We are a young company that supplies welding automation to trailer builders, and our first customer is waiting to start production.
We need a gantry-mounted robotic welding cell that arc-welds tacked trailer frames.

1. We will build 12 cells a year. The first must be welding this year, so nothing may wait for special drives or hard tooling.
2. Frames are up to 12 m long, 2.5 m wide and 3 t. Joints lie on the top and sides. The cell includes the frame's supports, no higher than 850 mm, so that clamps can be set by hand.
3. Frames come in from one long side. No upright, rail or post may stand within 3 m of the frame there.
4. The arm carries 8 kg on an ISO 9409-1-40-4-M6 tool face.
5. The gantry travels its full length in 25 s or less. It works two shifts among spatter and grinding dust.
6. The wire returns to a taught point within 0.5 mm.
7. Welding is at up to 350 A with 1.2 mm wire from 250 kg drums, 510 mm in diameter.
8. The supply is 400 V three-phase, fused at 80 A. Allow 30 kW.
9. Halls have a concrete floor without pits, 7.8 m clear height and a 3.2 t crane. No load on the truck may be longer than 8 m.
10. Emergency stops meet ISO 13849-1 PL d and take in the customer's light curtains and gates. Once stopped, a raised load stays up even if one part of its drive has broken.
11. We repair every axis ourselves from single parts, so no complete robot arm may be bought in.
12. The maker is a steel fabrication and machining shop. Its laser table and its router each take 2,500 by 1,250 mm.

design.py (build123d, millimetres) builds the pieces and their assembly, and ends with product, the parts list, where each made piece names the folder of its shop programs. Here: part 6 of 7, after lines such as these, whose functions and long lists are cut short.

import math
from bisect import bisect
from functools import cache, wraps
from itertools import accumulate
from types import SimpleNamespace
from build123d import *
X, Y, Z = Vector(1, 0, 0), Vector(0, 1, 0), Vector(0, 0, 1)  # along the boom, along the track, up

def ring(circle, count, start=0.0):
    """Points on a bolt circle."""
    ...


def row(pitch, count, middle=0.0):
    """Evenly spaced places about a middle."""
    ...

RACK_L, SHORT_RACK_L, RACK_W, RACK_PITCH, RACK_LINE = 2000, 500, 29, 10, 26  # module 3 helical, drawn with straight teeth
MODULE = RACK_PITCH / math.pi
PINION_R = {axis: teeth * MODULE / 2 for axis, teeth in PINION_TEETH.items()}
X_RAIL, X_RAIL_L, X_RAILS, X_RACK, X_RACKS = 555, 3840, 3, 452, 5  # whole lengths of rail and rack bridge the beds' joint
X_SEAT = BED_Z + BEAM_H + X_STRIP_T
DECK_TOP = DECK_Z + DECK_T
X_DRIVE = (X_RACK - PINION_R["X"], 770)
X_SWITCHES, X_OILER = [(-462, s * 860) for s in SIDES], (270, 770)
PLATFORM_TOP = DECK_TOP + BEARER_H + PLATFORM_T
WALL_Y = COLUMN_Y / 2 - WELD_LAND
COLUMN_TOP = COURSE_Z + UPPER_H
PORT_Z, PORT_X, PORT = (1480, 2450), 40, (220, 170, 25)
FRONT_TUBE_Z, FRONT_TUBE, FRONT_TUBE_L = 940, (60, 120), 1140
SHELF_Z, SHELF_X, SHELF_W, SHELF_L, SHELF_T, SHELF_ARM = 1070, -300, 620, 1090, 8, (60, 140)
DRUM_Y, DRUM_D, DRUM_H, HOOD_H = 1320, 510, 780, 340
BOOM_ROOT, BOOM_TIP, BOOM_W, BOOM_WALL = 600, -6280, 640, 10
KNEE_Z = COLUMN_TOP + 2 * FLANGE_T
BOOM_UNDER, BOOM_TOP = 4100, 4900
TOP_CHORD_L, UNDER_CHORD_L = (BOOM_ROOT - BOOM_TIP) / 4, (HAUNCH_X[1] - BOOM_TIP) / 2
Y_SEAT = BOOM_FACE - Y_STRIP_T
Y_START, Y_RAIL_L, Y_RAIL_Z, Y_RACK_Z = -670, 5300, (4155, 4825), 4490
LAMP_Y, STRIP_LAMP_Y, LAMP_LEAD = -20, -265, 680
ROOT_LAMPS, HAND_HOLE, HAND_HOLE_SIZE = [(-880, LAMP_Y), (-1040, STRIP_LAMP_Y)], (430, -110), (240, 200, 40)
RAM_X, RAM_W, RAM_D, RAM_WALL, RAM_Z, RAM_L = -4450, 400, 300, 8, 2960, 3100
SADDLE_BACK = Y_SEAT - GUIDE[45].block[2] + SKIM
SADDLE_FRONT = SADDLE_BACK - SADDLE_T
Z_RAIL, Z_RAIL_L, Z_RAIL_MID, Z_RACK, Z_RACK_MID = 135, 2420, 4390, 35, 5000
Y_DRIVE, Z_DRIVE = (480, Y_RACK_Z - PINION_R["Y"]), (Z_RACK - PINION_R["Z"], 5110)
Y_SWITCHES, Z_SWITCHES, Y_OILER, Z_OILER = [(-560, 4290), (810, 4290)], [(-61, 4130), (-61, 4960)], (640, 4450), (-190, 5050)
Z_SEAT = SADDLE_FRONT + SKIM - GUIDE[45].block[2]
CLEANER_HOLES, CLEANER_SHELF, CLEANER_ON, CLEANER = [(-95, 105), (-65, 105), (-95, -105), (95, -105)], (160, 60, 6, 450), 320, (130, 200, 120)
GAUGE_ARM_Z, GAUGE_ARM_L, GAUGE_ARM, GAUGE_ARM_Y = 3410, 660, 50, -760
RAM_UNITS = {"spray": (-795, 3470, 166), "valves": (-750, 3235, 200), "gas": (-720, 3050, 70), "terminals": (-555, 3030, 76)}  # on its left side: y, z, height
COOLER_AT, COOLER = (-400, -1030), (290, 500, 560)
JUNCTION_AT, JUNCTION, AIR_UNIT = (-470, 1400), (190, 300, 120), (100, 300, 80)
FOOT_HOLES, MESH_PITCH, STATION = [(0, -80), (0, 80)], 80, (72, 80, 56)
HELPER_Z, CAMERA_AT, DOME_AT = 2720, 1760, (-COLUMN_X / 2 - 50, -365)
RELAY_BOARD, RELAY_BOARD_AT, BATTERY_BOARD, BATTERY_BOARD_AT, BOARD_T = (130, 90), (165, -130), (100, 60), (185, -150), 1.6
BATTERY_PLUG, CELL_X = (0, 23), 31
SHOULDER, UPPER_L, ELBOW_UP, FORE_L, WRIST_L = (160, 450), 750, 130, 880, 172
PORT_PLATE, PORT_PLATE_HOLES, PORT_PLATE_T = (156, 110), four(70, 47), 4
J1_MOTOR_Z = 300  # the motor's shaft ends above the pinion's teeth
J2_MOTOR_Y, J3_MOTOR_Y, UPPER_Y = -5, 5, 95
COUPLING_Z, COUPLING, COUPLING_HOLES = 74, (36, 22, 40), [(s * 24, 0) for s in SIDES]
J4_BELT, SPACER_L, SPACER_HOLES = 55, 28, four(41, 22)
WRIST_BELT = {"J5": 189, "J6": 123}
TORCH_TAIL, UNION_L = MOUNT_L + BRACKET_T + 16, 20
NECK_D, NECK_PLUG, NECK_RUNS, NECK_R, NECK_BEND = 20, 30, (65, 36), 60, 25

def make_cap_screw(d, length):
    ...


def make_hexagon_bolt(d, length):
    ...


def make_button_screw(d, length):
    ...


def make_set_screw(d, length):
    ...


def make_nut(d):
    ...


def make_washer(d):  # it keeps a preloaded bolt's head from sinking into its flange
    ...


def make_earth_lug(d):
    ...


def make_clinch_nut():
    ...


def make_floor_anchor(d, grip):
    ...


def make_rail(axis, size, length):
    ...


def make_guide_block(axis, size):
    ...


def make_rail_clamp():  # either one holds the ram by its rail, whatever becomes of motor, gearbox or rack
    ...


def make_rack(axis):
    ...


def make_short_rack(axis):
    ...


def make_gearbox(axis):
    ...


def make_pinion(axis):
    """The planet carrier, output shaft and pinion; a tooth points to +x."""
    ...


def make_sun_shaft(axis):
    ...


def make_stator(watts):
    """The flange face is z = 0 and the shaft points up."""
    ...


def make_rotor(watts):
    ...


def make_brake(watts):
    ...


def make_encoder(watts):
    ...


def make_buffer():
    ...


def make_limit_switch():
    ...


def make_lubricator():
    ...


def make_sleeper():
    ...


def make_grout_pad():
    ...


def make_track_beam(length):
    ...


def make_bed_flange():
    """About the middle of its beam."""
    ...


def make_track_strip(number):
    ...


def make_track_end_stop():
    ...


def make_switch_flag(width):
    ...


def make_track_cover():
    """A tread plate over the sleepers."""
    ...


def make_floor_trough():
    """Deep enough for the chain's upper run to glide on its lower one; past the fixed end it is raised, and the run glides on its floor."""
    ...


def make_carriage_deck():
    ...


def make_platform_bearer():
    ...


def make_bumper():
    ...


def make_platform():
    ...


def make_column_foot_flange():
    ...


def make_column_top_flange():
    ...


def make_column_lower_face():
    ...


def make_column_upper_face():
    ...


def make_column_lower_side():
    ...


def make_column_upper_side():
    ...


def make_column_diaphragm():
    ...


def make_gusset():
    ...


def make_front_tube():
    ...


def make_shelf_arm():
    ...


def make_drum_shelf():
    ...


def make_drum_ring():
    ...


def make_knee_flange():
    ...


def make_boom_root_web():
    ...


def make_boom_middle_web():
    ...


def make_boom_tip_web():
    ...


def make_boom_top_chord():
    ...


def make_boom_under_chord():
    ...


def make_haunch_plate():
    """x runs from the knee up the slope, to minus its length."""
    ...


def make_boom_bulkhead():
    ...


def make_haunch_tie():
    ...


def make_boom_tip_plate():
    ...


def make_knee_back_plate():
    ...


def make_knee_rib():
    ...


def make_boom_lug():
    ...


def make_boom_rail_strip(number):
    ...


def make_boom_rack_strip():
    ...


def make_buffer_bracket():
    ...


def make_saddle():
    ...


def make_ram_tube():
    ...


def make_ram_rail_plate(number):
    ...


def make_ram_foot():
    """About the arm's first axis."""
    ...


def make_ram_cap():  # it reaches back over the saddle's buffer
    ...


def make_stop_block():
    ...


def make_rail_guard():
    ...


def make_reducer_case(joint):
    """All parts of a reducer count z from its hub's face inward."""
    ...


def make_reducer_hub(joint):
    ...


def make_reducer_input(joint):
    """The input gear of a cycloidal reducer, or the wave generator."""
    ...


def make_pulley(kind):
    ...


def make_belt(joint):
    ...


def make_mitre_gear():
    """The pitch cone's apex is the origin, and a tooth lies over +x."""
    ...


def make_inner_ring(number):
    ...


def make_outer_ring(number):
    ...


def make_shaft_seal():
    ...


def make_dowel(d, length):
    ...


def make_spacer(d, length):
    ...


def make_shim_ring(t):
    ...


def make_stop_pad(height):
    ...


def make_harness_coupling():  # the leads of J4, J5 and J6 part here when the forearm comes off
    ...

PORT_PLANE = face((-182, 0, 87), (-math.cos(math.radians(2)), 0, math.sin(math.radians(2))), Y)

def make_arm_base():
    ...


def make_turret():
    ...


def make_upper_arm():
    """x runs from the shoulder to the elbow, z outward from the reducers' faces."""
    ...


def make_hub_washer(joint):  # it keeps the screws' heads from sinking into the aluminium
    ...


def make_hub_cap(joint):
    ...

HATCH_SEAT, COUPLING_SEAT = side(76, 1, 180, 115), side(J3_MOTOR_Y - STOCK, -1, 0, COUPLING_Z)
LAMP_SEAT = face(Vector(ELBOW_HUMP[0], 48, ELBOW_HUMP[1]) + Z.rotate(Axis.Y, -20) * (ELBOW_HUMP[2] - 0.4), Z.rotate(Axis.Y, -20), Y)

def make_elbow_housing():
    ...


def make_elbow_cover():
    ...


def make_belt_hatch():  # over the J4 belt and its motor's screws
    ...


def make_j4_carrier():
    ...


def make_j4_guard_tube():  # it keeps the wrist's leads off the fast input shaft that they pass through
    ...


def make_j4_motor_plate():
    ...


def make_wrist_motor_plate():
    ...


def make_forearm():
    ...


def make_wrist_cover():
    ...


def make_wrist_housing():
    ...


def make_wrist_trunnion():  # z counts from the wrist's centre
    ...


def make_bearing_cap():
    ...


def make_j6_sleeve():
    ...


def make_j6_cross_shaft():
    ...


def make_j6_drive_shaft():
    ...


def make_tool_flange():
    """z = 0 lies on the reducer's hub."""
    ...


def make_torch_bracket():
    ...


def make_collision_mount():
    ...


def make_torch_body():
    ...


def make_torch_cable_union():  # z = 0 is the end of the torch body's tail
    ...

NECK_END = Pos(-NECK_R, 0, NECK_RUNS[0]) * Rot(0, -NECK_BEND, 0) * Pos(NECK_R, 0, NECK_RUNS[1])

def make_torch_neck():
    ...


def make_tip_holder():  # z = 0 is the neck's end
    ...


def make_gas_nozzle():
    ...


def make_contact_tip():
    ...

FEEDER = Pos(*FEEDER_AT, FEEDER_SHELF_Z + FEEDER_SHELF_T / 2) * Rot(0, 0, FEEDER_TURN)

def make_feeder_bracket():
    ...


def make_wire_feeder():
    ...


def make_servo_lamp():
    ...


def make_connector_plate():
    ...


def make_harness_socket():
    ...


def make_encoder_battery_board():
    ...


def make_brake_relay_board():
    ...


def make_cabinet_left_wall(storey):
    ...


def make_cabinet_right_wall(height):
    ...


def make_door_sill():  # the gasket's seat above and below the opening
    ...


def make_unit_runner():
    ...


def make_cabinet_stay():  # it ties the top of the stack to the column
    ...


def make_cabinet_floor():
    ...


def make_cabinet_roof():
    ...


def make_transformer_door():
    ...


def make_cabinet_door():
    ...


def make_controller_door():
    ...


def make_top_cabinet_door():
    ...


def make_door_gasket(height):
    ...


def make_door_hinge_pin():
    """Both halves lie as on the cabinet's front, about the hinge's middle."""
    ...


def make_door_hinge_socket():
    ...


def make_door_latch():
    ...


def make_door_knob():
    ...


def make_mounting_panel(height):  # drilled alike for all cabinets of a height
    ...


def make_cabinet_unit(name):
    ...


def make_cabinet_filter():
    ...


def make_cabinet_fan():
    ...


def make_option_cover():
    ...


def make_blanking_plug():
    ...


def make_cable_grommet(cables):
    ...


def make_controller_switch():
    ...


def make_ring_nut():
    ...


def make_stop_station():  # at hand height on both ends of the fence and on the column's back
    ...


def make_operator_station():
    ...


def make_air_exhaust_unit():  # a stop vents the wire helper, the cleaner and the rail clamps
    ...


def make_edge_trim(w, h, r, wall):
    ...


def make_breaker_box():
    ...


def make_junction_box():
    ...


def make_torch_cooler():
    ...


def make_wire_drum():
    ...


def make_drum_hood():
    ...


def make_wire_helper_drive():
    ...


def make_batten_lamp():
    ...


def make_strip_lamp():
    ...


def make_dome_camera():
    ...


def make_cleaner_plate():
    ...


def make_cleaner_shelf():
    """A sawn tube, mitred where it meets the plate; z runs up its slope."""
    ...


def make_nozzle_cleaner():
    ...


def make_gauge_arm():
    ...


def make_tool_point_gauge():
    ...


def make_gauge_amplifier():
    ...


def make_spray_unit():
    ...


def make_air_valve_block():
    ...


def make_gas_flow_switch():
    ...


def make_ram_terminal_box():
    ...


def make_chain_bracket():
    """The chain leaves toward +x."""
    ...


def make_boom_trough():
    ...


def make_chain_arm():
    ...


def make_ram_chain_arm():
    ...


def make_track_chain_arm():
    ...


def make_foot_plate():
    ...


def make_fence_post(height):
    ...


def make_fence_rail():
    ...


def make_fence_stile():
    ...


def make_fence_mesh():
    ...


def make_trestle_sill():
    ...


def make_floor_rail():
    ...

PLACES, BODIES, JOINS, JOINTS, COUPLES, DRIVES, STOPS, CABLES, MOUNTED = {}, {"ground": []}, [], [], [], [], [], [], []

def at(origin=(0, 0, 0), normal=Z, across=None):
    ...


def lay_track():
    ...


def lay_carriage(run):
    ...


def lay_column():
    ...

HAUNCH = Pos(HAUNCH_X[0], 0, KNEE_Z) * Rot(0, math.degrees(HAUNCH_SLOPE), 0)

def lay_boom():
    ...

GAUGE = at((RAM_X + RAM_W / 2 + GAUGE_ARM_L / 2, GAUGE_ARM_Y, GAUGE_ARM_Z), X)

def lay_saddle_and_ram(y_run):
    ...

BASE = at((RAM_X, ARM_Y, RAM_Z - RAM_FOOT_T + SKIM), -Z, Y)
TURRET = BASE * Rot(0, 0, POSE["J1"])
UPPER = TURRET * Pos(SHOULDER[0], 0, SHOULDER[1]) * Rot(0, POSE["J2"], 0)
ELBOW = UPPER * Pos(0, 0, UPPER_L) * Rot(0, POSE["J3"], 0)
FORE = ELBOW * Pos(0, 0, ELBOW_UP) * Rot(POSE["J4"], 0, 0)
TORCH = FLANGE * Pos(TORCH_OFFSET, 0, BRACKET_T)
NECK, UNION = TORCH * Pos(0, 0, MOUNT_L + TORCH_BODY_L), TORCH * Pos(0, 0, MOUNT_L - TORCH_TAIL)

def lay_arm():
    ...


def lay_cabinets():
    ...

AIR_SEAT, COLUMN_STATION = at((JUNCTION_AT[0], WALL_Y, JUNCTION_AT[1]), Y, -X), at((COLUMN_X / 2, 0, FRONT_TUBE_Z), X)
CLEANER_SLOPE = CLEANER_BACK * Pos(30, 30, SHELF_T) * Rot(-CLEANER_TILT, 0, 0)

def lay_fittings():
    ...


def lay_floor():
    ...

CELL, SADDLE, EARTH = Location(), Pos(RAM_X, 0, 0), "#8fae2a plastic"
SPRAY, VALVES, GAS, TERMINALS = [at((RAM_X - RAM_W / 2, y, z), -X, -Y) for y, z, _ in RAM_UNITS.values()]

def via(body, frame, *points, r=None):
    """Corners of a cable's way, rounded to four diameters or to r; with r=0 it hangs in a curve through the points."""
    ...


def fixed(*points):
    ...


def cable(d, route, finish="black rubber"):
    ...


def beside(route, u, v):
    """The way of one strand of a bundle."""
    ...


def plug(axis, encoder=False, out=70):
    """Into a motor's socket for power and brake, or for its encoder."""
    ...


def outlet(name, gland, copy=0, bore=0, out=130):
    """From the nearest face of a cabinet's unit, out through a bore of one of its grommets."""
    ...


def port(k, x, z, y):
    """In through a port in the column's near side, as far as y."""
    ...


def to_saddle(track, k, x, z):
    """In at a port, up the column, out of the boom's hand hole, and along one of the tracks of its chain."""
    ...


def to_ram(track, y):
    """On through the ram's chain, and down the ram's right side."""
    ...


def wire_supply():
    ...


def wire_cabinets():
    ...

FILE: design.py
def wire_gantry():
    for encoder, d, gland in ((False, 14, 0), (True, 8, 3)):
        down = fixed((PORT_X + 40, 200 + 30 * encoder, PORT_Z[0]), (PORT_X + 40 + 30 * encoder, WALL_Y + 90, PORT_Z[0]))
        cable(d, outlet("Axis amplifier", 1 + encoder) + port(1, -20, 20 + 30 * encoder, 200 + 30 * encoder) + down + plug("X", encoder))
        for copy, axis in enumerate("YZ", 1):
            route = outlet("Axis amplifier", gland, copy, copy - 1 + encoder, 100 + 25 * copy) + to_saddle(4 + 2 * copy + encoder, 1, 25 * copy - 20, 20 + 30 * encoder)
            socket = plug(axis, encoder, 100)
            over = socket[0][1] + X * (130 if axis == "Y" else 350)
            cable(d, route + via("saddle", CELL, (over.X, over.Y, max(over.Z, route[-1][1].Z))) + socket)

    teeth = X_SEAT + RACK_W / 2, Y_SEAT - RACK_W / 2, Z_SEAT + RACK_W / 2  # grease tubes end on the pinions; their felt wipers are left off
    cable(6, fixed((*X_OILER, DECK_TOP - 14), (*X_OILER, teeth[0]), (X_DRIVE[0] - PINION_R["X"] - MODULE, X_DRIVE[1], teeth[0])), "steel")
    cable(6, via("saddle", SADDLE, (Y_OILER[0], SADDLE_FRONT + 14, Y_OILER[1]), (Y_OILER[0], teeth[1], Y_OILER[1]), (Y_DRIVE[0] + PINION_R["Y"] + MODULE, teeth[1], Y_DRIVE[1])), "steel")
    cable(6, via("saddle", SADDLE, (Z_OILER[0], SADDLE_BACK - 14, Z_OILER[1]), (Z_OILER[0], SADDLE_FRONT - 20, Z_OILER[1]), (Z_DRIVE[0], SADDLE_FRONT - 20, 4985),
                 (Z_DRIVE[0], teeth[2], 5030), (Z_DRIVE[0], teeth[2], Z_DRIVE[1] - PINION_R["Z"] - MODULE), r=18), "steel")

    box = at((JUNCTION_AT[0], -WALL_Y, JUNCTION_AT[1]), -Y)
    lead = lambda k: via("carriage", box, (JUNCTION[0] / 2, 15 + 14 * k, 95))
    inward = lambda k, y: lead(k) + port(0, -95, 14 * k - 65, y)
    cable(12, outlet("Processor unit", 0, bore=1, out=300) + via("carriage", box, (50, 300, 70), (50, JUNCTION[1] / 2, 70)))
    cable(8, outlet("Power supply", 3, out=200) + fixed((-160, -WALL_Y - 40, 1900)) + via("carriage", box, (20, 330, 40), (20, JUNCTION[1] / 2, 40)))
    for k, (x, y) in enumerate(ROOT_LAMPS):
        cable(7, inward(k, -100 - 80 * k) + fixed((-350, -100 - 80 * k, KNEE_Z + 90)) + via("carriage", HAUNCH, (x + LAMP_LEAD, y, 60), (x + LAMP_LEAD, y, 0)))
        tip = BOOM_TIP + UNDER_CHORD_L + LAMP_LEAD
        cable(7, inward(2 + k, -40 - 20 * k) + fixed((-300, -40 - 20 * k, 4250), (tip + 200, -40 - 20 * k, 4250), (tip, y, 4200), (tip, y, BOOM_UNDER)))
    cable(6, inward(4, 20) + fixed((-350, 20, KNEE_Z + 90)) + via("carriage", HAUNCH, (-CAMERA_AT, LAMP_Y, 60), (-CAMERA_AT, LAMP_Y, 10)))
    cable(6, inward(5, -300) + fixed((-300, -300, 3100), (-480, DOME_AT[1], COLUMN_TOP - 30), (DOME_AT[0] + 48, DOME_AT[1], COLUMN_TOP - 30)))
    near, far = [fixed((x, y, DECK_TOP + 70), (x, y, DECK_TOP + 22)) for x, y in X_SWITCHES]
    cable(6, via("carriage", box, (0, -JUNCTION[1] / 2, 70)) + fixed((JUNCTION_AT[0], -WALL_Y - 70, DECK_TOP + 70)) + near)
    cable(6, inward(6, WALL_Y + 60) + fixed((60, WALL_Y + 110, 1200), (60, WALL_Y + 110, DECK_TOP + 70)) + far)
    cable(6, inward(8, WALL_Y + 60) + via("carriage", AIR_SEAT, (-AIR_UNIT[0] / 2, 127, 60)))
    cable(6, via("carriage", box, (40, -JUNCTION[1] / 2, 10)) + fixed((JUNCTION_AT[0] + 40, -WALL_Y - 20, FRONT_TUBE_Z)) + via("carriage", COLUMN_STATION, (-WALL_Y - 20, 0, 28), (-STATION[0] / 2, 0, 28)))

    on_plate = lambda y, *points: via("saddle", SADDLE, *[(x, y, z) for x, z in points])
    before, behind, head = SADDLE_FRONT - 50, SADDLE_BACK + 12, SADDLE_FRONT - 22
    (left, right), (low, high) = Y_SWITCHES, Z_SWITCHES
    route = lead(7) + to_saddle(5, 0, -95, 33)
    cable(6, route + on_plate(before, (route[-1][1].X - RAM_X, route[-1][1].Z), right) + on_plate(head, right))
    cable(5, on_plate(head + 8, (right[0] + 8, right[1]), (880, 4320)) + on_plate(behind, (880, 4320), (low[0], 4320), (low[0], low[1] + 8)))
    cable(5, on_plate(behind, (low[0] + 8, low[1]), (-25, low[1]), (-25, high[1]), (high[0] + 8, high[1])))
    cable(5, on_plate(behind, (high[0] - 8, high[1]), (-250, high[1]), (-250, 4320), (-630, 4320)) + on_plate(before, (-630, 4320), left) + on_plate(head, left))


def wire_ram():
    cable(24, outlet("Arm amplifier", 1, out=150) + to_saddle(0, 1, -60, -45) + to_ram(0, -715)
          + via("ram", SADDLE, (290, -715, 3050), (300, -990, 2840)) + via("ram", BASE * PORT_PLANE.location, (0, 0, 160), (0, 0, PORT_PLATE_T + 45)))
    amplifier = GAUGE * at((0, -GAUGE_ARM / 2, GAUGE_ARM_L / 2 - 70), -Y)
    cable(10, outlet("Processor unit", 0, bore=2, out=110) + to_saddle(1, 1, -20, -45) + to_ram(1, -690) + via("ram", amplifier, (70, -560, 30), (0, -460, 30), (0, -35, 30)))
    cable(5, via("ram", amplifier, (25, 0, 30), (60, 0, 30), (60, 0, -65), (25, 0, -65)))
    cleaner = CLEANER_SLOPE * at((0, CLEANER_SHELF[1] / 2, CLEANER_ON), Y)
    cable(8, via("ram", amplifier, (-12, -35, 60), (-12, -460, 60)) + via("ram", cleaner, (170, 60, 20), (CLEANER[0] / 2, 60, 20)))
    cable(14, via("ram", cleaner, (-40, CLEANER[1] / 2, 25), (-50, 190, 30)) + via("ram", SADDLE, (-60, -900, 3290), r=0) + via("ram", SPRAY, (40, -170, 35), (30, -83, 35)))
    cable(6, via("ram", cleaner, (-55, CLEANER[1] / 2, 45), (-85, 180, 45)) + via("ram", SADDLE, (-90, -930, 3270), r=0) + via("ram", VALVES, (130, -20, 25), (32, -20, 25)))
    cable(8, via("ram", SPRAY, (-35, -83, 30)) + via("ram", VALVES, (10, 100, 30)))
    cable(6, via("ram", VALVES, (-32, -80, 25)) + via("ram", TERMINALS, (-150, 125, 25), (-150, RAM_UNITS["terminals"][2] / 2, 25)))
    cable(8, via("ram", VALVES, (-15, -100, 25)) + via("ram", GAS, (15, 35, 25)))

    slack = (via("ram", SADDLE, (340, -700, 3200), (490, -700, 2935), r=0) + via("turret", TURRET, (-80, 480, 205), (-120, 485, 450), r=0)
             + via("upper arm", UPPER, (190, 485, 160), (285, 325, 200), (250, 25, 300), r=0))
    cooler = Vector(COOLER_AT[0] + 60, COOLER_AT[1] + 180, PLATFORM_TOP + COOLER[2])
    for s, d, start in ((-1, 22, outlet("Welding inverter", 1, out=170) + to_saddle(2, 0, -10, -55) + to_ram(2, -665)), (1, 20, fixed(cooler, cooler + Z * 300) + to_saddle(4, 0, -55, -55) + to_ram(4, -615))):
        cable(d, start + beside(slack, 12 * s, 0) + via("upper arm", UPPER, (250 + 12 * s, -130, 560), r=0) + via("elbow", ELBOW, (325 + 12 * s, -105, 50))
              + via("elbow", ELBOW * FEEDER, (20 + 14 * s, 140, 65), (20 + 14 * s, 45, 65)))

    regulated = via("ram", GAS, (30, 15, 20), (185, 15, 20)) + via("ram", SADDLE, (250, -905, 3040), (250, -860, 3300), (310, -720, 3300))
    cable(8, regulated + beside(slack, 0, -14) + via("upper arm", UPPER, (250, -146, 560), r=0) + via("elbow", ELBOW, (295, -150, 70), r=0) + via("elbow", ELBOW * FEEDER, (20, 140, 84), (20, 45, 84)))

    helper = Vector(JUNCTION_AT[0], WALL_Y + 260, HELPER_Z)
    hood = Vector(SHELF_X, DRUM_Y, SHELF_Z + SHELF_T + DRUM_H + HOOD_H + 40)
    cable(14, fixed(hood - Z * 20, hood + Z * 230, helper + Vector(0, 30, -170), helper + Vector(0, 30, -55)))
    conduit = fixed(helper + Z * 55, helper + Z * 250, (-100, WALL_Y + 300, HELPER_Z + 250), (PORT_X + 70, WALL_Y + 300, PORT_Z[1])) + to_saddle(3, 1, 70, 0)[1:] + to_ram(3, -640)
    loop = via("upper arm", UPPER, (270, -260, 400), (320, -660, 550), r=0) + via("elbow", ELBOW, (275, -825, -100), (150, -930, 0), (-15, -840, 60), (-145, -540, 130), (-70, -350, 145), r=0)
    cable(12, conduit + beside(slack, 0, 14) + loop + via("elbow", ELBOW * FEEDER, (-170, 30, 94), (-95, 30, 94)))

    cable(32, via("elbow", ELBOW * FEEDER, (130, 0, 80), (190, 0, 80)) + via("elbow", ELBOW, (460, -120, 225), r=0)
          + via("forearm", FORE, (590, -60, 150), (740, 65, 190), (870, 120, 50), r=0) + via("flange", UNION, (0, 0, -UNION_L - 40), (0, 0, -UNION_L)))
    knee = NECK_RUNS[0] + NECK_R * math.tan(math.radians(NECK_BEND / 2))
    cable(4, via("flange", UNION, (0, 2, 0)) + via("flange", NECK, (0, 0, knee), r=NECK_R) + via("flange", NECK * NECK_END, (0, 0, 20.5)), "steel")  # the wire's liner
    cable(26, via("elbow", ELBOW * FEEDER, (55, -25, 38), (200, -25, 50)) + via("elbow", ELBOW, (505, -190, 195), r=0)
          + via("forearm", FORE, (610, -65, 115), (745, 30, 140), (850, 160, 10), r=0) + via("flange", TORCH, (165, 0, 18), (39, 0, 18)))


def wire_arm():
    """Each motor's leads run from the base's socket; those of the three small motors have power, brake and encoder in one sheath."""
    base = via("ram", BASE * PORT_PLANE.location, (0, 0, PORT_PLATE_T + 10)) + via("ram", BASE, (0, 0, 81)) + via("turret", TURRET, (0, 0, 312))
    strands = [beside(base, *place) for place in ring(19, 8) + [(0, 0)]]
    for encoder, d in ((False, 9), (True, 5)):
        cable(d, strands.pop(0) + via("turret", TURRET, (0, -95 - 15 * encoder, 320), (-190, -95 - 15 * encoder, J1_MOTOR_Z + 115 + 63 * encoder)) + plug("J1", encoder, 45))
        cable(d, strands.pop(0) + via("turret", TURRET, (8, -120, 315)) + plug("J2", encoder, 60))
    link = UPPER * at((0, UPPER_Y, 0), Y, Z)
    upper = via("turret", TURRET, (0, 240, 306)) + via("upper arm", link, (0, 0, 190), (0, 0, 50), (230, 30, 47), (400, 40, 44), (560, 28, 43), (UPPER_L, 0, 44), (UPPER_L, 0, 170))
    loop = via("elbow", ELBOW, (225, 260, 160), (245, 25, 250), (200, -150, 240), r=0) + via("elbow", ELBOW, (-10, -225, 230), (-10, -225, 110))
    inside = lambda y: via("elbow", ELBOW, (-10, y, 110))
    hollow_gear = lambda s: via("elbow", ELBOW, (60, 4 * s, ELBOW_UP), (200, 4 * s, ELBOW_UP)) + via("forearm", FORE, (560, 4 * s, 0))
    j5, j6 = [FORE_L - centres for centres in WRIST_BELT.values()]
    coupling, poles = ELBOW * COUPLING_SEAT.location, row(11, 3)
    to_coupling = [(6, -110, via("elbow", coupling, (x, 0, COUPLING[2] + 30), (x, 0, COUPLING[2]))) for x in poles]
    for strand, place, (d, y, end) in zip(strands, ring(12, 5), [*to_coupling, (5, -131, plug("J3", True, 0)), (8, -74, plug("J3", False, 0))]):
        spare = via("elbow", ELBOW, (100, 445, 60), r=0) if d == 8 else []
        cable(d, strand + beside(upper + spare + loop + inside(y), *place) + end)
    for x, up, end in zip(poles, (56, 56, 38), (
        hollow_gear(-1) + via("forearm", FORE, (j5 - 27, -7, 0)),
        hollow_gear(1) + via("forearm", FORE, (j5 - 40, 4, 34), (j6 - 23.5, -5, 34), (j6 - 23.5, -5, 6)),
        via("elbow", ELBOW, (60, -33.5, 112), (115, -33.5, ELBOW_UP - J4_BELT), (149, -33.5, ELBOW_UP - J4_BELT)),
    )):
        cable(6, via("elbow", coupling, (x, COUPLING[1] / 2, 15), (x, up, 15)) + end)
    port_plate = BASE * PORT_PLANE.location
    cable(4, via("ram", port_plate, (0, -BATTERY_PLUG[1], -8 - BOARD_T), (-10, -32, -28), (-10, -32, -55), (5, -11, -55), (5, -11, PORT_PLATE_T + 10)))  # battery lead
    cable(4, via("elbow", ELBOW, (46, -62, 0), (60, -30, 20), (20, 0, 190)) + via("elbow", ELBOW * LAMP_SEAT.location, (0, 0, -45), (0, 0, -12)))


def lay_out():
    lay_carriage(lay_track())
    lay_column()
    lay_saddle_and_ram(lay_boom())
    lay_arm()
    lay_cabinets()
    lay_fittings()
    lay_floor()
    for wire in (wire_supply, wire_cabinets, wire_gantry, wire_ram, wire_arm):
        wire()


if __name__ == "__main__":
    lay_out()
    assembly = Compound(children=[
        *[place * make_sleeper() for place in PLACES["Sleeper"]],  # Sleeper
        *[place * make_track_beam(5980) for place in PLACES["Track beam 5980"]],  # Track beam 5980
        *[place * make_track_beam(540) for place in PLACES["Track beam 540"]],  # Track beam 540
        *[place * make_bed_flange() for place in PLACES["Bed flange"]],  # Bed flange
        *[place * make_track_strip(1) for place in PLACES["Track strip 1"]],  # Track strip 1
        *[place * make_track_strip(2) for place in PLACES["Track strip 2"]],  # Track strip 2
        *[place * make_track_strip(3) for place in PLACES["Track strip 3"]],  # Track strip 3
        *[place * make_track_end_stop() for place in PLACES["Track end stop"]],  # Track end stop
        *[place * make_switch_flag(45) for place in PLACES["Switch flag 45"]],  # Switch flag 45
        *[place * make_hexagon_bolt(16, 60) for place in PLACES["Hexagon bolt M16x60, thread lock"]],  # Hexagon bolt M16x60, thread lock
        *[place * make_nut(16) for place in PLACES["Nut M16"]],  # Nut M16
        *[place * make_dowel(16, 40) for place in PLACES["Dowel 16x40"]],  # Dowel 16x40
        *[place * make_floor_anchor(20, 40) for place in PLACES["Floor anchor M20x40"]],  # Floor anchor M20x40
        *[place * make_grout_pad() for place in PLACES["Grout pad"]],  # Grout pad
        *[place * make_track_cover() for place in PLACES["Track cover"]],  # Track cover
        *[place * make_button_screw(8, 16) for place in PLACES["Button screw M8x16, thread lock"]],  # Button screw M8x16, thread lock
        *[place * make_floor_trough() for place in PLACES["Floor trough"]],  # Floor trough
        *[place * make_spacer(8, 45) for place in PLACES["Spacer M8x45"]],  # Spacer M8x45
        *[place * make_button_screw(8, 60) for place in PLACES["Button screw M8x60, thread lock"]],  # Button screw M8x60, thread lock
        *[place * make_rail("X", 55, X_RAIL_L) for place in PLACES["X rail"]],  # X rail
        *[place * make_cap_screw(14, 45) for place in PLACES["Cap screw M14x45, thread lock"]],  # Cap screw M14x45, thread lock
        *[place * make_guide_block("X", 55) for place in PLACES["X guide block"]],  # X guide block
        *[place * make_rack("X") for place in PLACES["X rack"]],  # X rack
        *[place * make_cap_screw(8, 35) for place in PLACES["Cap screw M8x35, thread lock"]],  # Cap screw M8x35, thread lock
        PLACES["X short rack"][0] * make_short_rack("X"),  # X short rack-1
        *[place * make_buffer() for place in PLACES["Buffer"]],  # Buffer
        PLACES["Carriage deck"][0] * make_carriage_deck(),  # Carriage deck-1
        *[place * make_platform_bearer() for place in PLACES["Platform bearer"]],  # Platform bearer
        PLACES["Bumper"][0] * make_bumper(),  # Bumper-1

        PLACES["Track chain arm"][0] * make_track_chain_arm(),  # Track chain arm-1
        *[place * make_cap_screw(12, 40) for place in PLACES["Cap screw M12x40, thread lock"]],  # Cap screw M12x40, thread lock
        *[place * make_limit_switch() for place in PLACES["Limit switch"]],  # Limit switch
        *[place * make_lubricator() for place in PLACES["Lubricator"]],  # Lubricator
        PLACES["Platform"][0] * make_platform(),  # Platform-1
        *[place * make_cap_screw(10, 20) for place in PLACES["Cap screw M10x20, thread lock"]],  # Cap screw M10x20, thread lock
        PLACES["X pinion"][0] * make_pinion("X"),  # X pinion-1
        PLACES["X sun shaft"][0] * make_sun_shaft("X"),  # X sun shaft-1
        PLACES["X gearbox"][0] * make_gearbox("X"),  # X gearbox-1
        *[place * make_cap_screw(10, 35) for place in PLACES["Cap screw M10x35, thread lock"]],  # Cap screw M10x35, thread lock
        PLACES["Servo 3000 W rotor"][0] * make_rotor(3000),  # Servo 3000 W rotor-1
        PLACES["Servo 3000 W stator"][0] * make_stator(3000),  # Servo 3000 W stator-1
        PLACES["Servo 3000 W brake"][0] * make_brake(3000),  # Servo 3000 W brake-1
        PLACES["Servo 3000 W encoder"][0] * make_encoder(3000),  # Servo 3000 W encoder-1
        *[place * make_cap_screw(8, 25) for place in PLACES["Cap screw M8x25, thread lock"]],  # Cap screw M8x25, thread lock
        PLACES["Column foot flange"][0] * make_column_foot_flange(),  # Column foot flange-1
        *[place * make_column_lower_face() for place in PLACES["Column lower face"]],  # Column lower face
        *[place * make_column_lower_side() for place in PLACES["Column lower side"]],  # Column lower side
        *[place * make_column_upper_face() for place in PLACES["Column upper face"]],  # Column upper face
        *[place * make_column_upper_side() for place in PLACES["Column upper side"]],  # Column upper side
        *[place * make_column_diaphragm() for place in PLACES["Column diaphragm"]],  # Column diaphragm
        PLACES["Column top flange"][0] * make_column_top_flange(),  # Column top flange-1
        *[place * make_gusset() for place in PLACES["Gusset"]],  # Gusset
        PLACES["Front tube"][0] * make_front_tube(),  # Front tube-1
        *[place * make_shelf_arm() for place in PLACES["Shelf arm"]],  # Shelf arm
        PLACES["Drum shelf"][0] * make_drum_shelf(),  # Drum shelf-1
        PLACES["Drum ring"][0] * make_drum_ring(),  # Drum ring-1
        *[place * make_washer(24) for place in PLACES["Washer M24, 300 HV"]],  # Washer M24, 300 HV
        *[place * make_hexagon_bolt(24, 60) for place in PLACES["Hexagon bolt M24x60, thread lock"]],  # Hexagon bolt M24x60, thread lock
        *[place * make_dowel(16, 50) for place in PLACES["Dowel 16x50"]],  # Dowel 16x50
        PLACES["Knee flange"][0] * make_knee_flange(),  # Knee flange-1
        *[place * make_boom_root_web() for place in PLACES["Boom root web"]],  # Boom root web
        *[place * make_boom_middle_web() for place in PLACES["Boom middle web"]],  # Boom middle web
        *[place * make_boom_tip_web() for place in PLACES["Boom tip web"]],  # Boom tip web
        PLACES["Haunch plate"][0] * make_haunch_plate(),  # Haunch plate-1
        *[place * make_boom_under_chord() for place in PLACES["Boom under chord"]],  # Boom under chord
        *[place * make_boom_bulkhead() for place in PLACES["Boom bulkhead"]],  # Boom bulkhead
        PLACES["Haunch tie"][0] * make_haunch_tie(),  # Haunch tie-1
        *[place * make_boom_top_chord() for place in PLACES["Boom top chord"]],  # Boom top chord
        PLACES["Boom tip plate"][0] * make_boom_tip_plate(),  # Boom tip plate-1
        PLACES["Knee back plate"][0] * make_knee_back_plate(),  # Knee back plate-1
        *[place * make_knee_rib() for place in PLACES["Knee rib"]],  # Knee rib
        *[place * make_boom_lug() for place in PLACES["Boom lug"]],  # Boom lug
        *[place * make_boom_rail_strip(1) for place in PLACES["Boom rail strip 1"]],  # Boom rail strip 1
        *[place * make_boom_rail_strip(2) for place in PLACES["Boom rail strip 2"]],  # Boom rail strip 2
        *[place * make_boom_rail_strip(3) for place in PLACES["Boom rail strip 3"]],  # Boom rail strip 3
        *[place * make_boom_rack_strip() for place in PLACES["Boom rack strip"]],  # Boom rack strip
        *[place * make_buffer_bracket() for place in PLACES["Buffer bracket"]],  # Buffer bracket
        *[place * make_rail("Y", 45, Y_RAIL_L) for place in PLACES["Y rail"]],  # Y rail
        *[place * make_cap_screw(12, 35) for place in PLACES["Cap screw M12x35, thread lock"]],  # Cap screw M12x35, thread lock
        *[place * make_guide_block("Y", 45) for place in PLACES["Y guide block"]],  # Y guide block
        *[place * make_rack("Y") for place in PLACES["Y rack"]],  # Y rack
        PLACES["Y short rack"][0] * make_short_rack("Y"),  # Y short rack-1
        PLACES["Ram foot"][0] * make_ram_foot(),  # Ram foot-1
        PLACES["Ram tube"][0] * make_ram_tube(),  # Ram tube-1
        PLACES["Ram rail plate 1"][0] * make_ram_rail_plate(1),  # Ram rail plate 1-1
        PLACES["Ram rail plate 2"][0] * make_ram_rail_plate(2),  # Ram rail plate 2-1
        PLACES["Ram cap"][0] * make_ram_cap(),  # Ram cap-1
        PLACES["Gauge arm"][0] * make_gauge_arm(),  # Gauge arm-1
        PLACES["Stop block"][0] * make_stop_block(),  # Stop block-1
        *[place * make_switch_flag(22) for place in PLACES["Switch flag 22"]],  # Switch flag 22
        PLACES["Ram chain arm"][0] * make_ram_chain_arm(),  # Ram chain arm-1
        *[place * make_rail("Z", 45, Z_RAIL_L) for place in PLACES["Z rail"]],  # Z rail
        *[place * make_guide_block("Z", 45) for place in PLACES["Z guide block"]],  # Z guide block
        *[place * make_rail_clamp() for place in PLACES["Rail clamp"]],  # Rail clamp
        PLACES["Z rack"][0] * make_rack("Z"),  # Z rack-1
        *[place * make_dowel(8, 40) for place in PLACES["Dowel 8x40"]],  # Dowel 8x40
        PLACES["Saddle"][0] * make_saddle(),  # Saddle-1
        *[place * make_chain_arm() for place in PLACES["Chain arm"]],  # Chain arm
        *[place * make_cap_screw(10, 45) for place in PLACES["Cap screw M10x45, thread lock"]],  # Cap screw M10x45, thread lock
        *[place * make_rail_guard() for place in PLACES["Rail guard"]],  # Rail guard
        *[place * make_button_screw(8, 12) for place in PLACES["Button screw M8x12, thread lock"]],  # Button screw M8x12, thread lock
        PLACES["Y pinion"][0] * make_pinion("Y"),  # Y pinion-1
        PLACES["Y sun shaft"][0] * make_sun_shaft("Y"),  # Y sun shaft-1
        PLACES["Y gearbox"][0] * make_gearbox("Y"),  # Y gearbox-1
        *[place * make_rotor(2000) for place in PLACES["Servo 2000 W rotor"]],  # Servo 2000 W rotor
        *[place * make_stator(2000) for place in PLACES["Servo 2000 W stator"]],  # Servo 2000 W stator
        *[place * make_brake(2000) for place in PLACES["Servo 2000 W brake"]],  # Servo 2000 W brake
        *[place * make_encoder(2000) for place in PLACES["Servo 2000 W encoder"]],  # Servo 2000 W encoder
        PLACES["Z pinion"][0] * make_pinion("Z"),  # Z pinion-1
        PLACES["Z sun shaft"][0] * make_sun_shaft("Z"),  # Z sun shaft-1
        PLACES["Z gearbox"][0] * make_gearbox("Z"),  # Z gearbox-1
        PLACES["Servo 4000 W rotor"][0] * make_rotor(4000),  # Servo 4000 W rotor-1
        PLACES["Servo 4000 W stator"][0] * make_stator(4000),  # Servo 4000 W stator-1
        PLACES["Servo 4000 W brake"][0] * make_brake(4000),  # Servo 4000 W brake-1
        PLACES["Servo 4000 W encoder"][0] * make_encoder(4000),  # Servo 4000 W encoder-1
        PLACES["Turret"][0] * make_turret(),  # Turret-1
        PLACES["J1 shaft seal"][0] * make_shaft_seal(),  # J1 shaft seal-1
        *[place * make_set_screw(10, 10) for place in PLACES["Set screw M10x10, thread lock"]],  # Set screw M10x10, thread lock
        PLACES["J1 reducer hub"][0] * make_reducer_hub("J1"),  # J1 reducer hub-1
        PLACES["J1 reducer case"][0] * make_reducer_case("J1"),  # J1 reducer case-1
        *[place * make_cap_screw(10, 40) for place in PLACES["Cap screw M10x40, thread lock"]],  # Cap screw M10x40, thread lock
        PLACES["J1 reducer input"][0] * make_reducer_input("J1"),  # J1 reducer input-1
        PLACES["Set screw M4x5, thread lock"][0] * make_set_screw(4, 5),  # Set screw M4x5, thread lock-1
        PLACES["Arm base"][0] * make_arm_base(),  # Arm base-1
        *[place * make_stop_pad(30) for place in PLACES["Stop pad 30"]],  # Stop pad 30
        PLACES["Connector plate"][0] * make_connector_plate(),  # Connector plate-1
        PLACES["Harness socket"][0] * make_harness_socket(),  # Harness socket-1
        *[place * make_cap_screw(3, 6) for place in PLACES["Cap screw M3x6, thread lock"]],  # Cap screw M3x6, thread lock
        *[place * make_spacer(3, 8) for place in PLACES["Spacer M3x8"]],  # Spacer M3x8
        *[place * make_encoder_battery_board() for place in PLACES["Encoder battery board"]],  # Encoder battery board
        *[place * make_cap_screw(3, 14) for place in PLACES["Cap screw M3x14, thread lock"]],  # Cap screw M3x14, thread lock
        *[place * make_cap_screw(5, 12) for place in PLACES["Cap screw M5x12, thread lock"]],  # Cap screw M5x12, thread lock
        PLACES["J2 reducer case"][0] * make_reducer_case("J2"),  # J2 reducer case-1
        PLACES["J2 reducer hub"][0] * make_reducer_hub("J2"),  # J2 reducer hub-1
        PLACES["J2 reducer input"][0] * make_reducer_input("J2"),  # J2 reducer input-1
        *[place * make_cap_screw(8, 40) for place in PLACES["Cap screw M8x40, thread lock"]],  # Cap screw M8x40, thread lock
        *[place * make_set_screw(8, 8) for place in PLACES["Set screw M8x8, thread lock"]],  # Set screw M8x8, thread lock
        *[place * make_cap_screw(12, 20) for place in PLACES["Cap screw M12x20, thread lock"]],  # Cap screw M12x20, thread lock
        PLACES["Upper arm"][0] * make_upper_arm(),  # Upper arm-1
        PLACES["J2 hub washer"][0] * make_hub_washer("J2"),  # J2 hub washer-1
        PLACES["Elbow housing"][0] * make_elbow_housing(),  # Elbow housing-1
        PLACES["J3 reducer case"][0] * make_reducer_case("J3"),  # J3 reducer case-1
        PLACES["J3 reducer hub"][0] * make_reducer_hub("J3"),  # J3 reducer hub-1
        PLACES["J3 reducer input"][0] * make_reducer_input("J3"),  # J3 reducer input-1
        PLACES["Servo 1000 W rotor"][0] * make_rotor(1000),  # Servo 1000 W rotor-1
        PLACES["Servo 1000 W stator"][0] * make_stator(1000),  # Servo 1000 W stator-1
        PLACES["Servo 1000 W brake"][0] * make_brake(1000),  # Servo 1000 W brake-1
        PLACES["Servo 1000 W encoder"][0] * make_encoder(1000),  # Servo 1000 W encoder-1
        *[place * make_cap_screw(5, 16) for place in PLACES["Cap screw M5x16, thread lock"]],  # Cap screw M5x16, thread lock
        *[place * make_stop_pad(12) for place in PLACES["Stop pad 12"]],  # Stop pad 12
        PLACES["Harness coupling"][0] * make_harness_coupling(),  # Harness coupling-1
        *[place * make_cap_screw(4, 10) for place in PLACES["Cap screw M4x10, thread lock"]],  # Cap screw M4x10, thread lock
        *[place * make_dowel(6, 16) for place in PLACES["Dowel 6x16"]],  # Dowel 6x16
        PLACES["J3 hub washer"][0] * make_hub_washer("J3"),  # J3 hub washer-1
        PLACES["J2 hub cap"][0] * make_hub_cap("J2"),  # J2 hub cap-1
        *[place * make_cap_screw(4, 12) for place in PLACES["Cap screw M4x12, thread lock"]],  # Cap screw M4x12, thread lock
        PLACES["J3 hub cap"][0] * make_hub_cap("J3"),  # J3 hub cap-1
        PLACES["Forearm"][0] * make_forearm(),  # Forearm-1
        PLACES["J4 reducer case"][0] * make_reducer_case("J4"),  # J4 reducer case-1
        PLACES["J4 reducer hub"][0] * make_reducer_hub("J4"),  # J4 reducer hub-1
        PLACES["J4 reducer input"][0] * make_reducer_input("J4"),  # J4 reducer input-1
        PLACES["J4 guard tube"][0] * make_j4_guard_tube(),  # J4 guard tube-1
        *[place * make_cap_screw(3, 8) for place in PLACES["Cap screw M3x8, thread lock"]],  # Cap screw M3x8, thread lock
        *[place * make_cap_screw(4, 25) for place in PLACES["Cap screw M4x25, thread lock"]],  # Cap screw M4x25, thread lock
        PLACES["Wrist housing"][0] * make_wrist_housing(),  # Wrist housing-1
        PLACES["J5 reducer case"][0] * make_reducer_case("J5"),  # J5 reducer case-1
        PLACES["J5 reducer hub"][0] * make_reducer_hub("J5"),  # J5 reducer hub-1
        PLACES["J5 reducer input"][0] * make_reducer_input("J5"),  # J5 reducer input-1
        *[place * make_cap_screw(4, 14) for place in PLACES["Cap screw M4x14, thread lock"]],  # Cap screw M4x14, thread lock
        PLACES["Wrist trunnion"][0] * make_wrist_trunnion(),  # Wrist trunnion-1
        PLACES["J6 cross shaft"][0] * make_j6_cross_shaft(),  # J6 cross shaft-1
        *[place * make_inner_ring(688) for place in PLACES["Bearing 688 inner ring"]],  # Bearing 688 inner ring
        *[place * make_outer_ring(688) for place in PLACES["Bearing 688 outer ring"]],  # Bearing 688 outer ring
        PLACES["Shim ring 1"][0] * make_shim_ring(1),  # Shim ring 1-1
        *[place * make_mitre_gear() for place in PLACES["Mitre gear"]],  # Mitre gear
        *[place * make_set_screw(3, 5) for place in PLACES["Set screw M3x5, thread lock"]],  # Set screw M3x5, thread lock
        *[place * make_cap_screw(3, 10) for place in PLACES["Cap screw M3x10, thread lock"]],  # Cap screw M3x10, thread lock
        PLACES["Bearing 6805 inner ring"][0] * make_inner_ring(6805),  # Bearing 6805 inner ring-1
        PLACES["Bearing 6805 outer ring"][0] * make_outer_ring(6805),  # Bearing 6805 outer ring-1
        PLACES["Bearing cap"][0] * make_bearing_cap(),  # Bearing cap-1
        PLACES["J6 sleeve"][0] * make_j6_sleeve(),  # J6 sleeve-1
        PLACES["J6 drive shaft"][0] * make_j6_drive_shaft(),  # J6 drive shaft-1
        PLACES["Shim ring 2"][0] * make_shim_ring(2),  # Shim ring 2-1
        PLACES["J6 reducer case"][0] * make_reducer_case("J6"),  # J6 reducer case-1
        PLACES["J6 reducer hub"][0] * make_reducer_hub("J6"),  # J6 reducer hub-1
        PLACES["J6 reducer input"][0] * make_reducer_input("J6"),  # J6 reducer input-1
        *[place * make_cap_screw(4, 16) for place in PLACES["Cap screw M4x16, thread lock"]],  # Cap screw M4x16, thread lock
        PLACES["Tool flange"][0] * make_tool_flange(),  # Tool flange-1
        *[place * make_wrist_motor_plate() for place in PLACES["Wrist motor plate"]],  # Wrist motor plate
        PLACES["Servo 150 W rotor"][0] * make_rotor(150),  # Servo 150 W rotor-1
        PLACES["Servo 150 W stator"][0] * make_stator(150),  # Servo 150 W stator-1
        PLACES["Servo 150 W brake"][0] * make_brake(150),  # Servo 150 W brake-1
        PLACES["Servo 150 W encoder"][0] * make_encoder(150),  # Servo 150 W encoder-1
        *[place * make_pulley("Wrist") for place in PLACES["Wrist pulley"]],  # Wrist pulley
        PLACES["J5 belt"][0] * make_belt("J5"),  # J5 belt-1
        *[place * make_wrist_cover() for place in PLACES["Wrist cover"]],  # Wrist cover
        PLACES["Servo 100 W rotor"][0] * make_rotor(100),  # Servo 100 W rotor-1
        PLACES["Servo 100 W stator"][0] * make_stator(100),  # Servo 100 W stator-1
        PLACES["Servo 100 W brake"][0] * make_brake(100),  # Servo 100 W brake-1
        PLACES["Servo 100 W encoder"][0] * make_encoder(100),  # Servo 100 W encoder-1
        PLACES["J6 belt"][0] * make_belt("J6"),  # J6 belt-1
        PLACES["J4 carrier"][0] * make_j4_carrier(),  # J4 carrier-1
        *[place * make_cap_screw(5, 20) for place in PLACES["Cap screw M5x20, thread lock"]],  # Cap screw M5x20, thread lock
        PLACES["J4 input pulley"][0] * make_pulley("J4 input"),  # J4 input pulley-1
        *[place * make_spacer(4, 28) for place in PLACES["Spacer M4x28"]],  # Spacer M4x28
        PLACES["J4 motor plate"][0] * make_j4_motor_plate(),  # J4 motor plate-1
        PLACES["Servo 200 W rotor"][0] * make_rotor(200),  # Servo 200 W rotor-1
        PLACES["Servo 200 W stator"][0] * make_stator(200),  # Servo 200 W stator-1
        PLACES["Servo 200 W brake"][0] * make_brake(200),  # Servo 200 W brake-1
        PLACES["Servo 200 W encoder"][0] * make_encoder(200),  # Servo 200 W encoder-1
        PLACES["J4 motor pulley"][0] * make_pulley("J4 motor"),  # J4 motor pulley-1
        *[place * make_cap_screw(4, 40) for place in PLACES["Cap screw M4x40, thread lock"]],  # Cap screw M4x40, thread lock
        PLACES["J4 belt"][0] * make_belt("J4"),  # J4 belt-1
        *[place * make_cap_screw(6, 25) for place in PLACES["Cap screw M6x25, thread lock"]],  # Cap screw M6x25, thread lock
        PLACES["Belt hatch"][0] * make_belt_hatch(),  # Belt hatch-1
        *[place * make_button_screw(4, 10) for place in PLACES["Button screw M4x10, thread lock"]],  # Button screw M4x10, thread lock
        PLACES["Elbow cover"][0] * make_elbow_cover(),  # Elbow cover-1
        PLACES["Servo lamp"][0] * make_servo_lamp(),  # Servo lamp-1
        *[place * make_dowel(8, 24) for place in PLACES["Dowel 8x24"]],  # Dowel 8x24
        *[place * make_cap_screw(16, 45) for place in PLACES["Cap screw M16x45, thread lock"]],  # Cap screw M16x45, thread lock
        PLACES["Feeder bracket"][0] * make_feeder_bracket(),  # Feeder bracket-1
        *[place * make_cap_screw(6, 16) for place in PLACES["Cap screw M6x16, thread lock"]],  # Cap screw M6x16, thread lock
        PLACES["Wire feeder"][0] * make_wire_feeder(),  # Wire feeder-1
        PLACES["Torch bracket"][0] * make_torch_bracket(),  # Torch bracket-1
        PLACES["Collision mount"][0] * make_collision_mount(),  # Collision mount-1
        *[place * make_cap_screw(6, 20) for place in PLACES["Cap screw M6x20, thread lock"]],  # Cap screw M6x20, thread lock
        PLACES["Torch body"][0] * make_torch_body(),  # Torch body-1
        PLACES["Torch cable union"][0] * make_torch_cable_union(),  # Torch cable union-1
        *[place * make_set_screw(6, 10) for place in PLACES["Set screw M6x10, thread lock"]],  # Set screw M6x10, thread lock
        PLACES["Torch neck"][0] * make_torch_neck(),  # Torch neck-1
        PLACES["Tip holder"][0] * make_tip_holder(),  # Tip holder-1
        PLACES["Contact tip"][0] * make_contact_tip(),  # Contact tip-1
        PLACES["Gas nozzle"][0] * make_gas_nozzle(),  # Gas nozzle-1
        *[place * make_cabinet_floor() for place in PLACES["Cabinet floor"]],  # Cabinet floor
        PLACES["Cabinet left wall 1"][0] * make_cabinet_left_wall(1),  # Cabinet left wall 1-1
        *[place * make_cabinet_right_wall(690) for place in PLACES["Cabinet right wall 690"]],  # Cabinet right wall 690
        *[place * make_clinch_nut() for place in PLACES["Clinch nut M4"]],  # Clinch nut M4
        *[place * make_unit_runner() for place in PLACES["Unit runner"]],  # Unit runner
        *[place * make_mounting_panel(690) for place in PLACES["Mounting panel 690"]],  # Mounting panel 690
        *[place * make_door_sill() for place in PLACES["Door sill"]],  # Door sill
        PLACES["Cable grommet 10"][0] * make_cable_grommet("10"),  # Cable grommet 10-1
        *[place * make_cable_grommet("22") for place in PLACES["Cable grommet 22"]],  # Cable grommet 22
        *[place * make_cabinet_filter() for place in PLACES["Cabinet filter"]],  # Cabinet filter
        *[place * make_cabinet_fan() for place in PLACES["Cabinet fan"]],  # Cabinet fan
        *[place * make_earth_lug(6) for place in PLACES["Earth lug M6"]],  # Earth lug M6
        *[place * make_cap_screw(6, 8) for place in PLACES["Cap screw M6x8, thread lock"]],  # Cap screw M6x8, thread lock
        *[place * make_hexagon_bolt(8, 16) for place in PLACES["Hexagon bolt M8x16, thread lock"]],  # Hexagon bolt M8x16, thread lock
        PLACES["Cabinet left wall 2"][0] * make_cabinet_left_wall(2),  # Cabinet left wall 2-1
        PLACES["Cable grommet 18"][0] * make_cable_grommet("18"),  # Cable grommet 18-1
        *[place * make_option_cover() for place in PLACES["Option cover"]],  # Option cover
        *[place * make_nut(8) for place in PLACES["Nut M8"]],  # Nut M8
        PLACES["Cabinet left wall 3"][0] * make_cabinet_left_wall(3),  # Cabinet left wall 3-1
        *[place * make_door_hinge_pin() for place in PLACES["Door hinge pin"]],  # Door hinge pin
        *[place * make_blanking_plug() for place in PLACES["Blanking plug"]],  # Blanking plug
        PLACES["Cable grommet 8+12+10"][0] * make_cable_grommet("8+12+10"),  # Cable grommet 8+12+10-1
        PLACES["Cable grommet 24"][0] * make_cable_grommet("24"),  # Cable grommet 24-1
        PLACES["Cabinet left wall 4"][0] * make_cabinet_left_wall(4),  # Cabinet left wall 4-1
        PLACES["Cabinet right wall 510"][0] * make_cabinet_right_wall(510),  # Cabinet right wall 510-1
        PLACES["Mounting panel 510"][0] * make_mounting_panel(510),  # Mounting panel 510-1
        PLACES["Cabinet roof"][0] * make_cabinet_roof(),  # Cabinet roof-1
        PLACES["Cable grommet 14+14"][0] * make_cable_grommet("14+14"),  # Cable grommet 14+14-1
        PLACES["Cable grommet 14"][0] * make_cable_grommet("14"),  # Cable grommet 14-1
        PLACES["Cable grommet 8"][0] * make_cable_grommet("8"),  # Cable grommet 8-1
        PLACES["Cable grommet 8+8+8"][0] * make_cable_grommet("8+8+8"),  # Cable grommet 8+8+8-1
        PLACES["Cabinet stay"][0] * make_cabinet_stay(),  # Cabinet stay-1
        PLACES["Breaker box"][0] * make_breaker_box(),  # Breaker box-1
        *[place * make_cap_screw(6, 12) for place in PLACES["Cap screw M6x12, thread lock"]],  # Cap screw M6x12, thread lock
        *[place * make_nut(6) for place in PLACES["Nut M6"]],  # Nut M6
        PLACES["Transformer"][0] * make_cabinet_unit("Transformer"),  # Transformer-1
        *[place * make_cabinet_unit("Contactor") for place in PLACES["Contactor"]],  # Contactor
        PLACES["Breaker bank"][0] * make_cabinet_unit("Breaker bank"),  # Breaker bank-1
        PLACES["Welding inverter"][0] * make_cabinet_unit("Welding inverter"),  # Welding inverter-1
        PLACES["Arm amplifier"][0] * make_cabinet_unit("Arm amplifier"),  # Arm amplifier-1
        PLACES["Processor unit"][0] * make_cabinet_unit("Processor unit"),  # Processor unit-1
        PLACES["Safety controller"][0] * make_cabinet_unit("Safety controller"),  # Safety controller-1
        *[place * make_cabinet_unit("Axis amplifier") for place in PLACES["Axis amplifier"]],  # Axis amplifier
        PLACES["Braking resistor"][0] * make_cabinet_unit("Braking resistor"),  # Braking resistor-1
        PLACES["Power supply"][0] * make_cabinet_unit("Power supply"),  # Power supply-1
        PLACES["Brake relay board"][0] * make_brake_relay_board(),  # Brake relay board-1
        PLACES["Transformer door"][0] * make_transformer_door(),  # Transformer door-1
        PLACES["Door knob"][0] * make_door_knob(),  # Door knob-1
        *[place * make_button_screw(4, 8) for place in PLACES["Button screw M4x8, thread lock"]],  # Button screw M4x8, thread lock
        *[place * make_earth_lug(4) for place in PLACES["Earth lug M4"]],  # Earth lug M4
        *[place * make_nut(4) for place in PLACES["Nut M4"]],  # Nut M4
        *[place * make_door_gasket(690) for place in PLACES["Door gasket 690"]],  # Door gasket 690
        PLACES["Cabinet door"][0] * make_cabinet_door(),  # Cabinet door-1
        PLACES["Controller door"][0] * make_controller_door(),  # Controller door-1
        *[place * make_door_hinge_socket() for place in PLACES["Door hinge socket"]],  # Door hinge socket
        PLACES["Controller switch"][0] * make_controller_switch(),  # Controller switch-1
        PLACES["Ring nut"][0] * make_ring_nut(),  # Ring nut-1
        *[place * make_door_latch() for place in PLACES["Door latch"]],  # Door latch
        PLACES["Top cabinet door"][0] * make_top_cabinet_door(),  # Top cabinet door-1
        PLACES["Door gasket 510"][0] * make_door_gasket(510),  # Door gasket 510-1
        PLACES["Torch cooler"][0] * make_torch_cooler(),  # Torch cooler-1
        *[place * make_edge_trim(220, 170, 25, 12) for place in PLACES["Edge trim 220"]],  # Edge trim 220
        PLACES["Edge trim 240"][0] * make_edge_trim(240, 200, 40, 10),  # Edge trim 240-1
        PLACES["Junction box"][0] * make_junction_box(),  # Junction box-1
        PLACES["Air exhaust unit"][0] * make_air_exhaust_unit(),  # Air exhaust unit-1
        *[place * make_stop_station() for place in PLACES["Stop station"]],  # Stop station
        PLACES["Wire helper drive"][0] * make_wire_helper_drive(),  # Wire helper drive-1
        PLACES["Wire drum"][0] * make_wire_drum(),  # Wire drum-1
        PLACES["Drum hood"][0] * make_drum_hood(),  # Drum hood-1
        *[place * make_batten_lamp() for place in PLACES["Batten lamp"]],  # Batten lamp
        *[place * make_strip_lamp() for place in PLACES["Strip lamp"]],  # Strip lamp
        *[place * make_dome_camera() for place in PLACES["Dome camera"]],  # Dome camera
        PLACES["Spray unit"][0] * make_spray_unit(),  # Spray unit-1
        PLACES["Air valve block"][0] * make_air_valve_block(),  # Air valve block-1
        PLACES["Gas flow switch"][0] * make_gas_flow_switch(),  # Gas flow switch-1
        PLACES["Ram terminal box"][0] * make_ram_terminal_box(),  # Ram terminal box-1
        PLACES["Cleaner plate"][0] * make_cleaner_plate(),  # Cleaner plate-1
        PLACES["Cleaner shelf"][0] * make_cleaner_shelf(),  # Cleaner shelf-1
        PLACES["Nozzle cleaner"][0] * make_nozzle_cleaner(),  # Nozzle cleaner-1
        PLACES["Gauge amplifier"][0] * make_gauge_amplifier(),  # Gauge amplifier-1
        PLACES["Tool point gauge"][0] * make_tool_point_gauge(),  # Tool point gauge-1
        *[place * make_boom_trough() for place in PLACES["Boom trough"]],  # Boom trough
        *[place * make_chain_bracket() for place in PLACES["Chain bracket"]],  # Chain bracket
        *[place * make_foot_plate() for place in PLACES["Foot plate"]],  # Foot plate
        *[place * make_fence_post(2320) for place in PLACES["Fence post 2320"]],  # Fence post 2320
        *[place * make_fence_post(1300) for place in PLACES["Fence post 1300"]],  # Fence post 1300
        *[place * make_floor_anchor(12, 15) for place in PLACES["Floor anchor M12x15"]],  # Floor anchor M12x15
        *[place * make_operator_station() for place in PLACES["Operator station"]],  # Operator station
        *[place * make_fence_stile() for place in PLACES["Fence stile"]],  # Fence stile
        *[place * make_fence_rail() for place in PLACES["Fence rail"]],  # Fence rail
        *[place * make_fence_mesh() for place in PLACES["Fence mesh"]],  # Fence mesh
        *[place * make_floor_rail() for place in PLACES["Floor rail"]],  # Floor rail
        *[place * make_trestle_sill() for place in PLACES["Trestle sill"]],  # Trestle sill
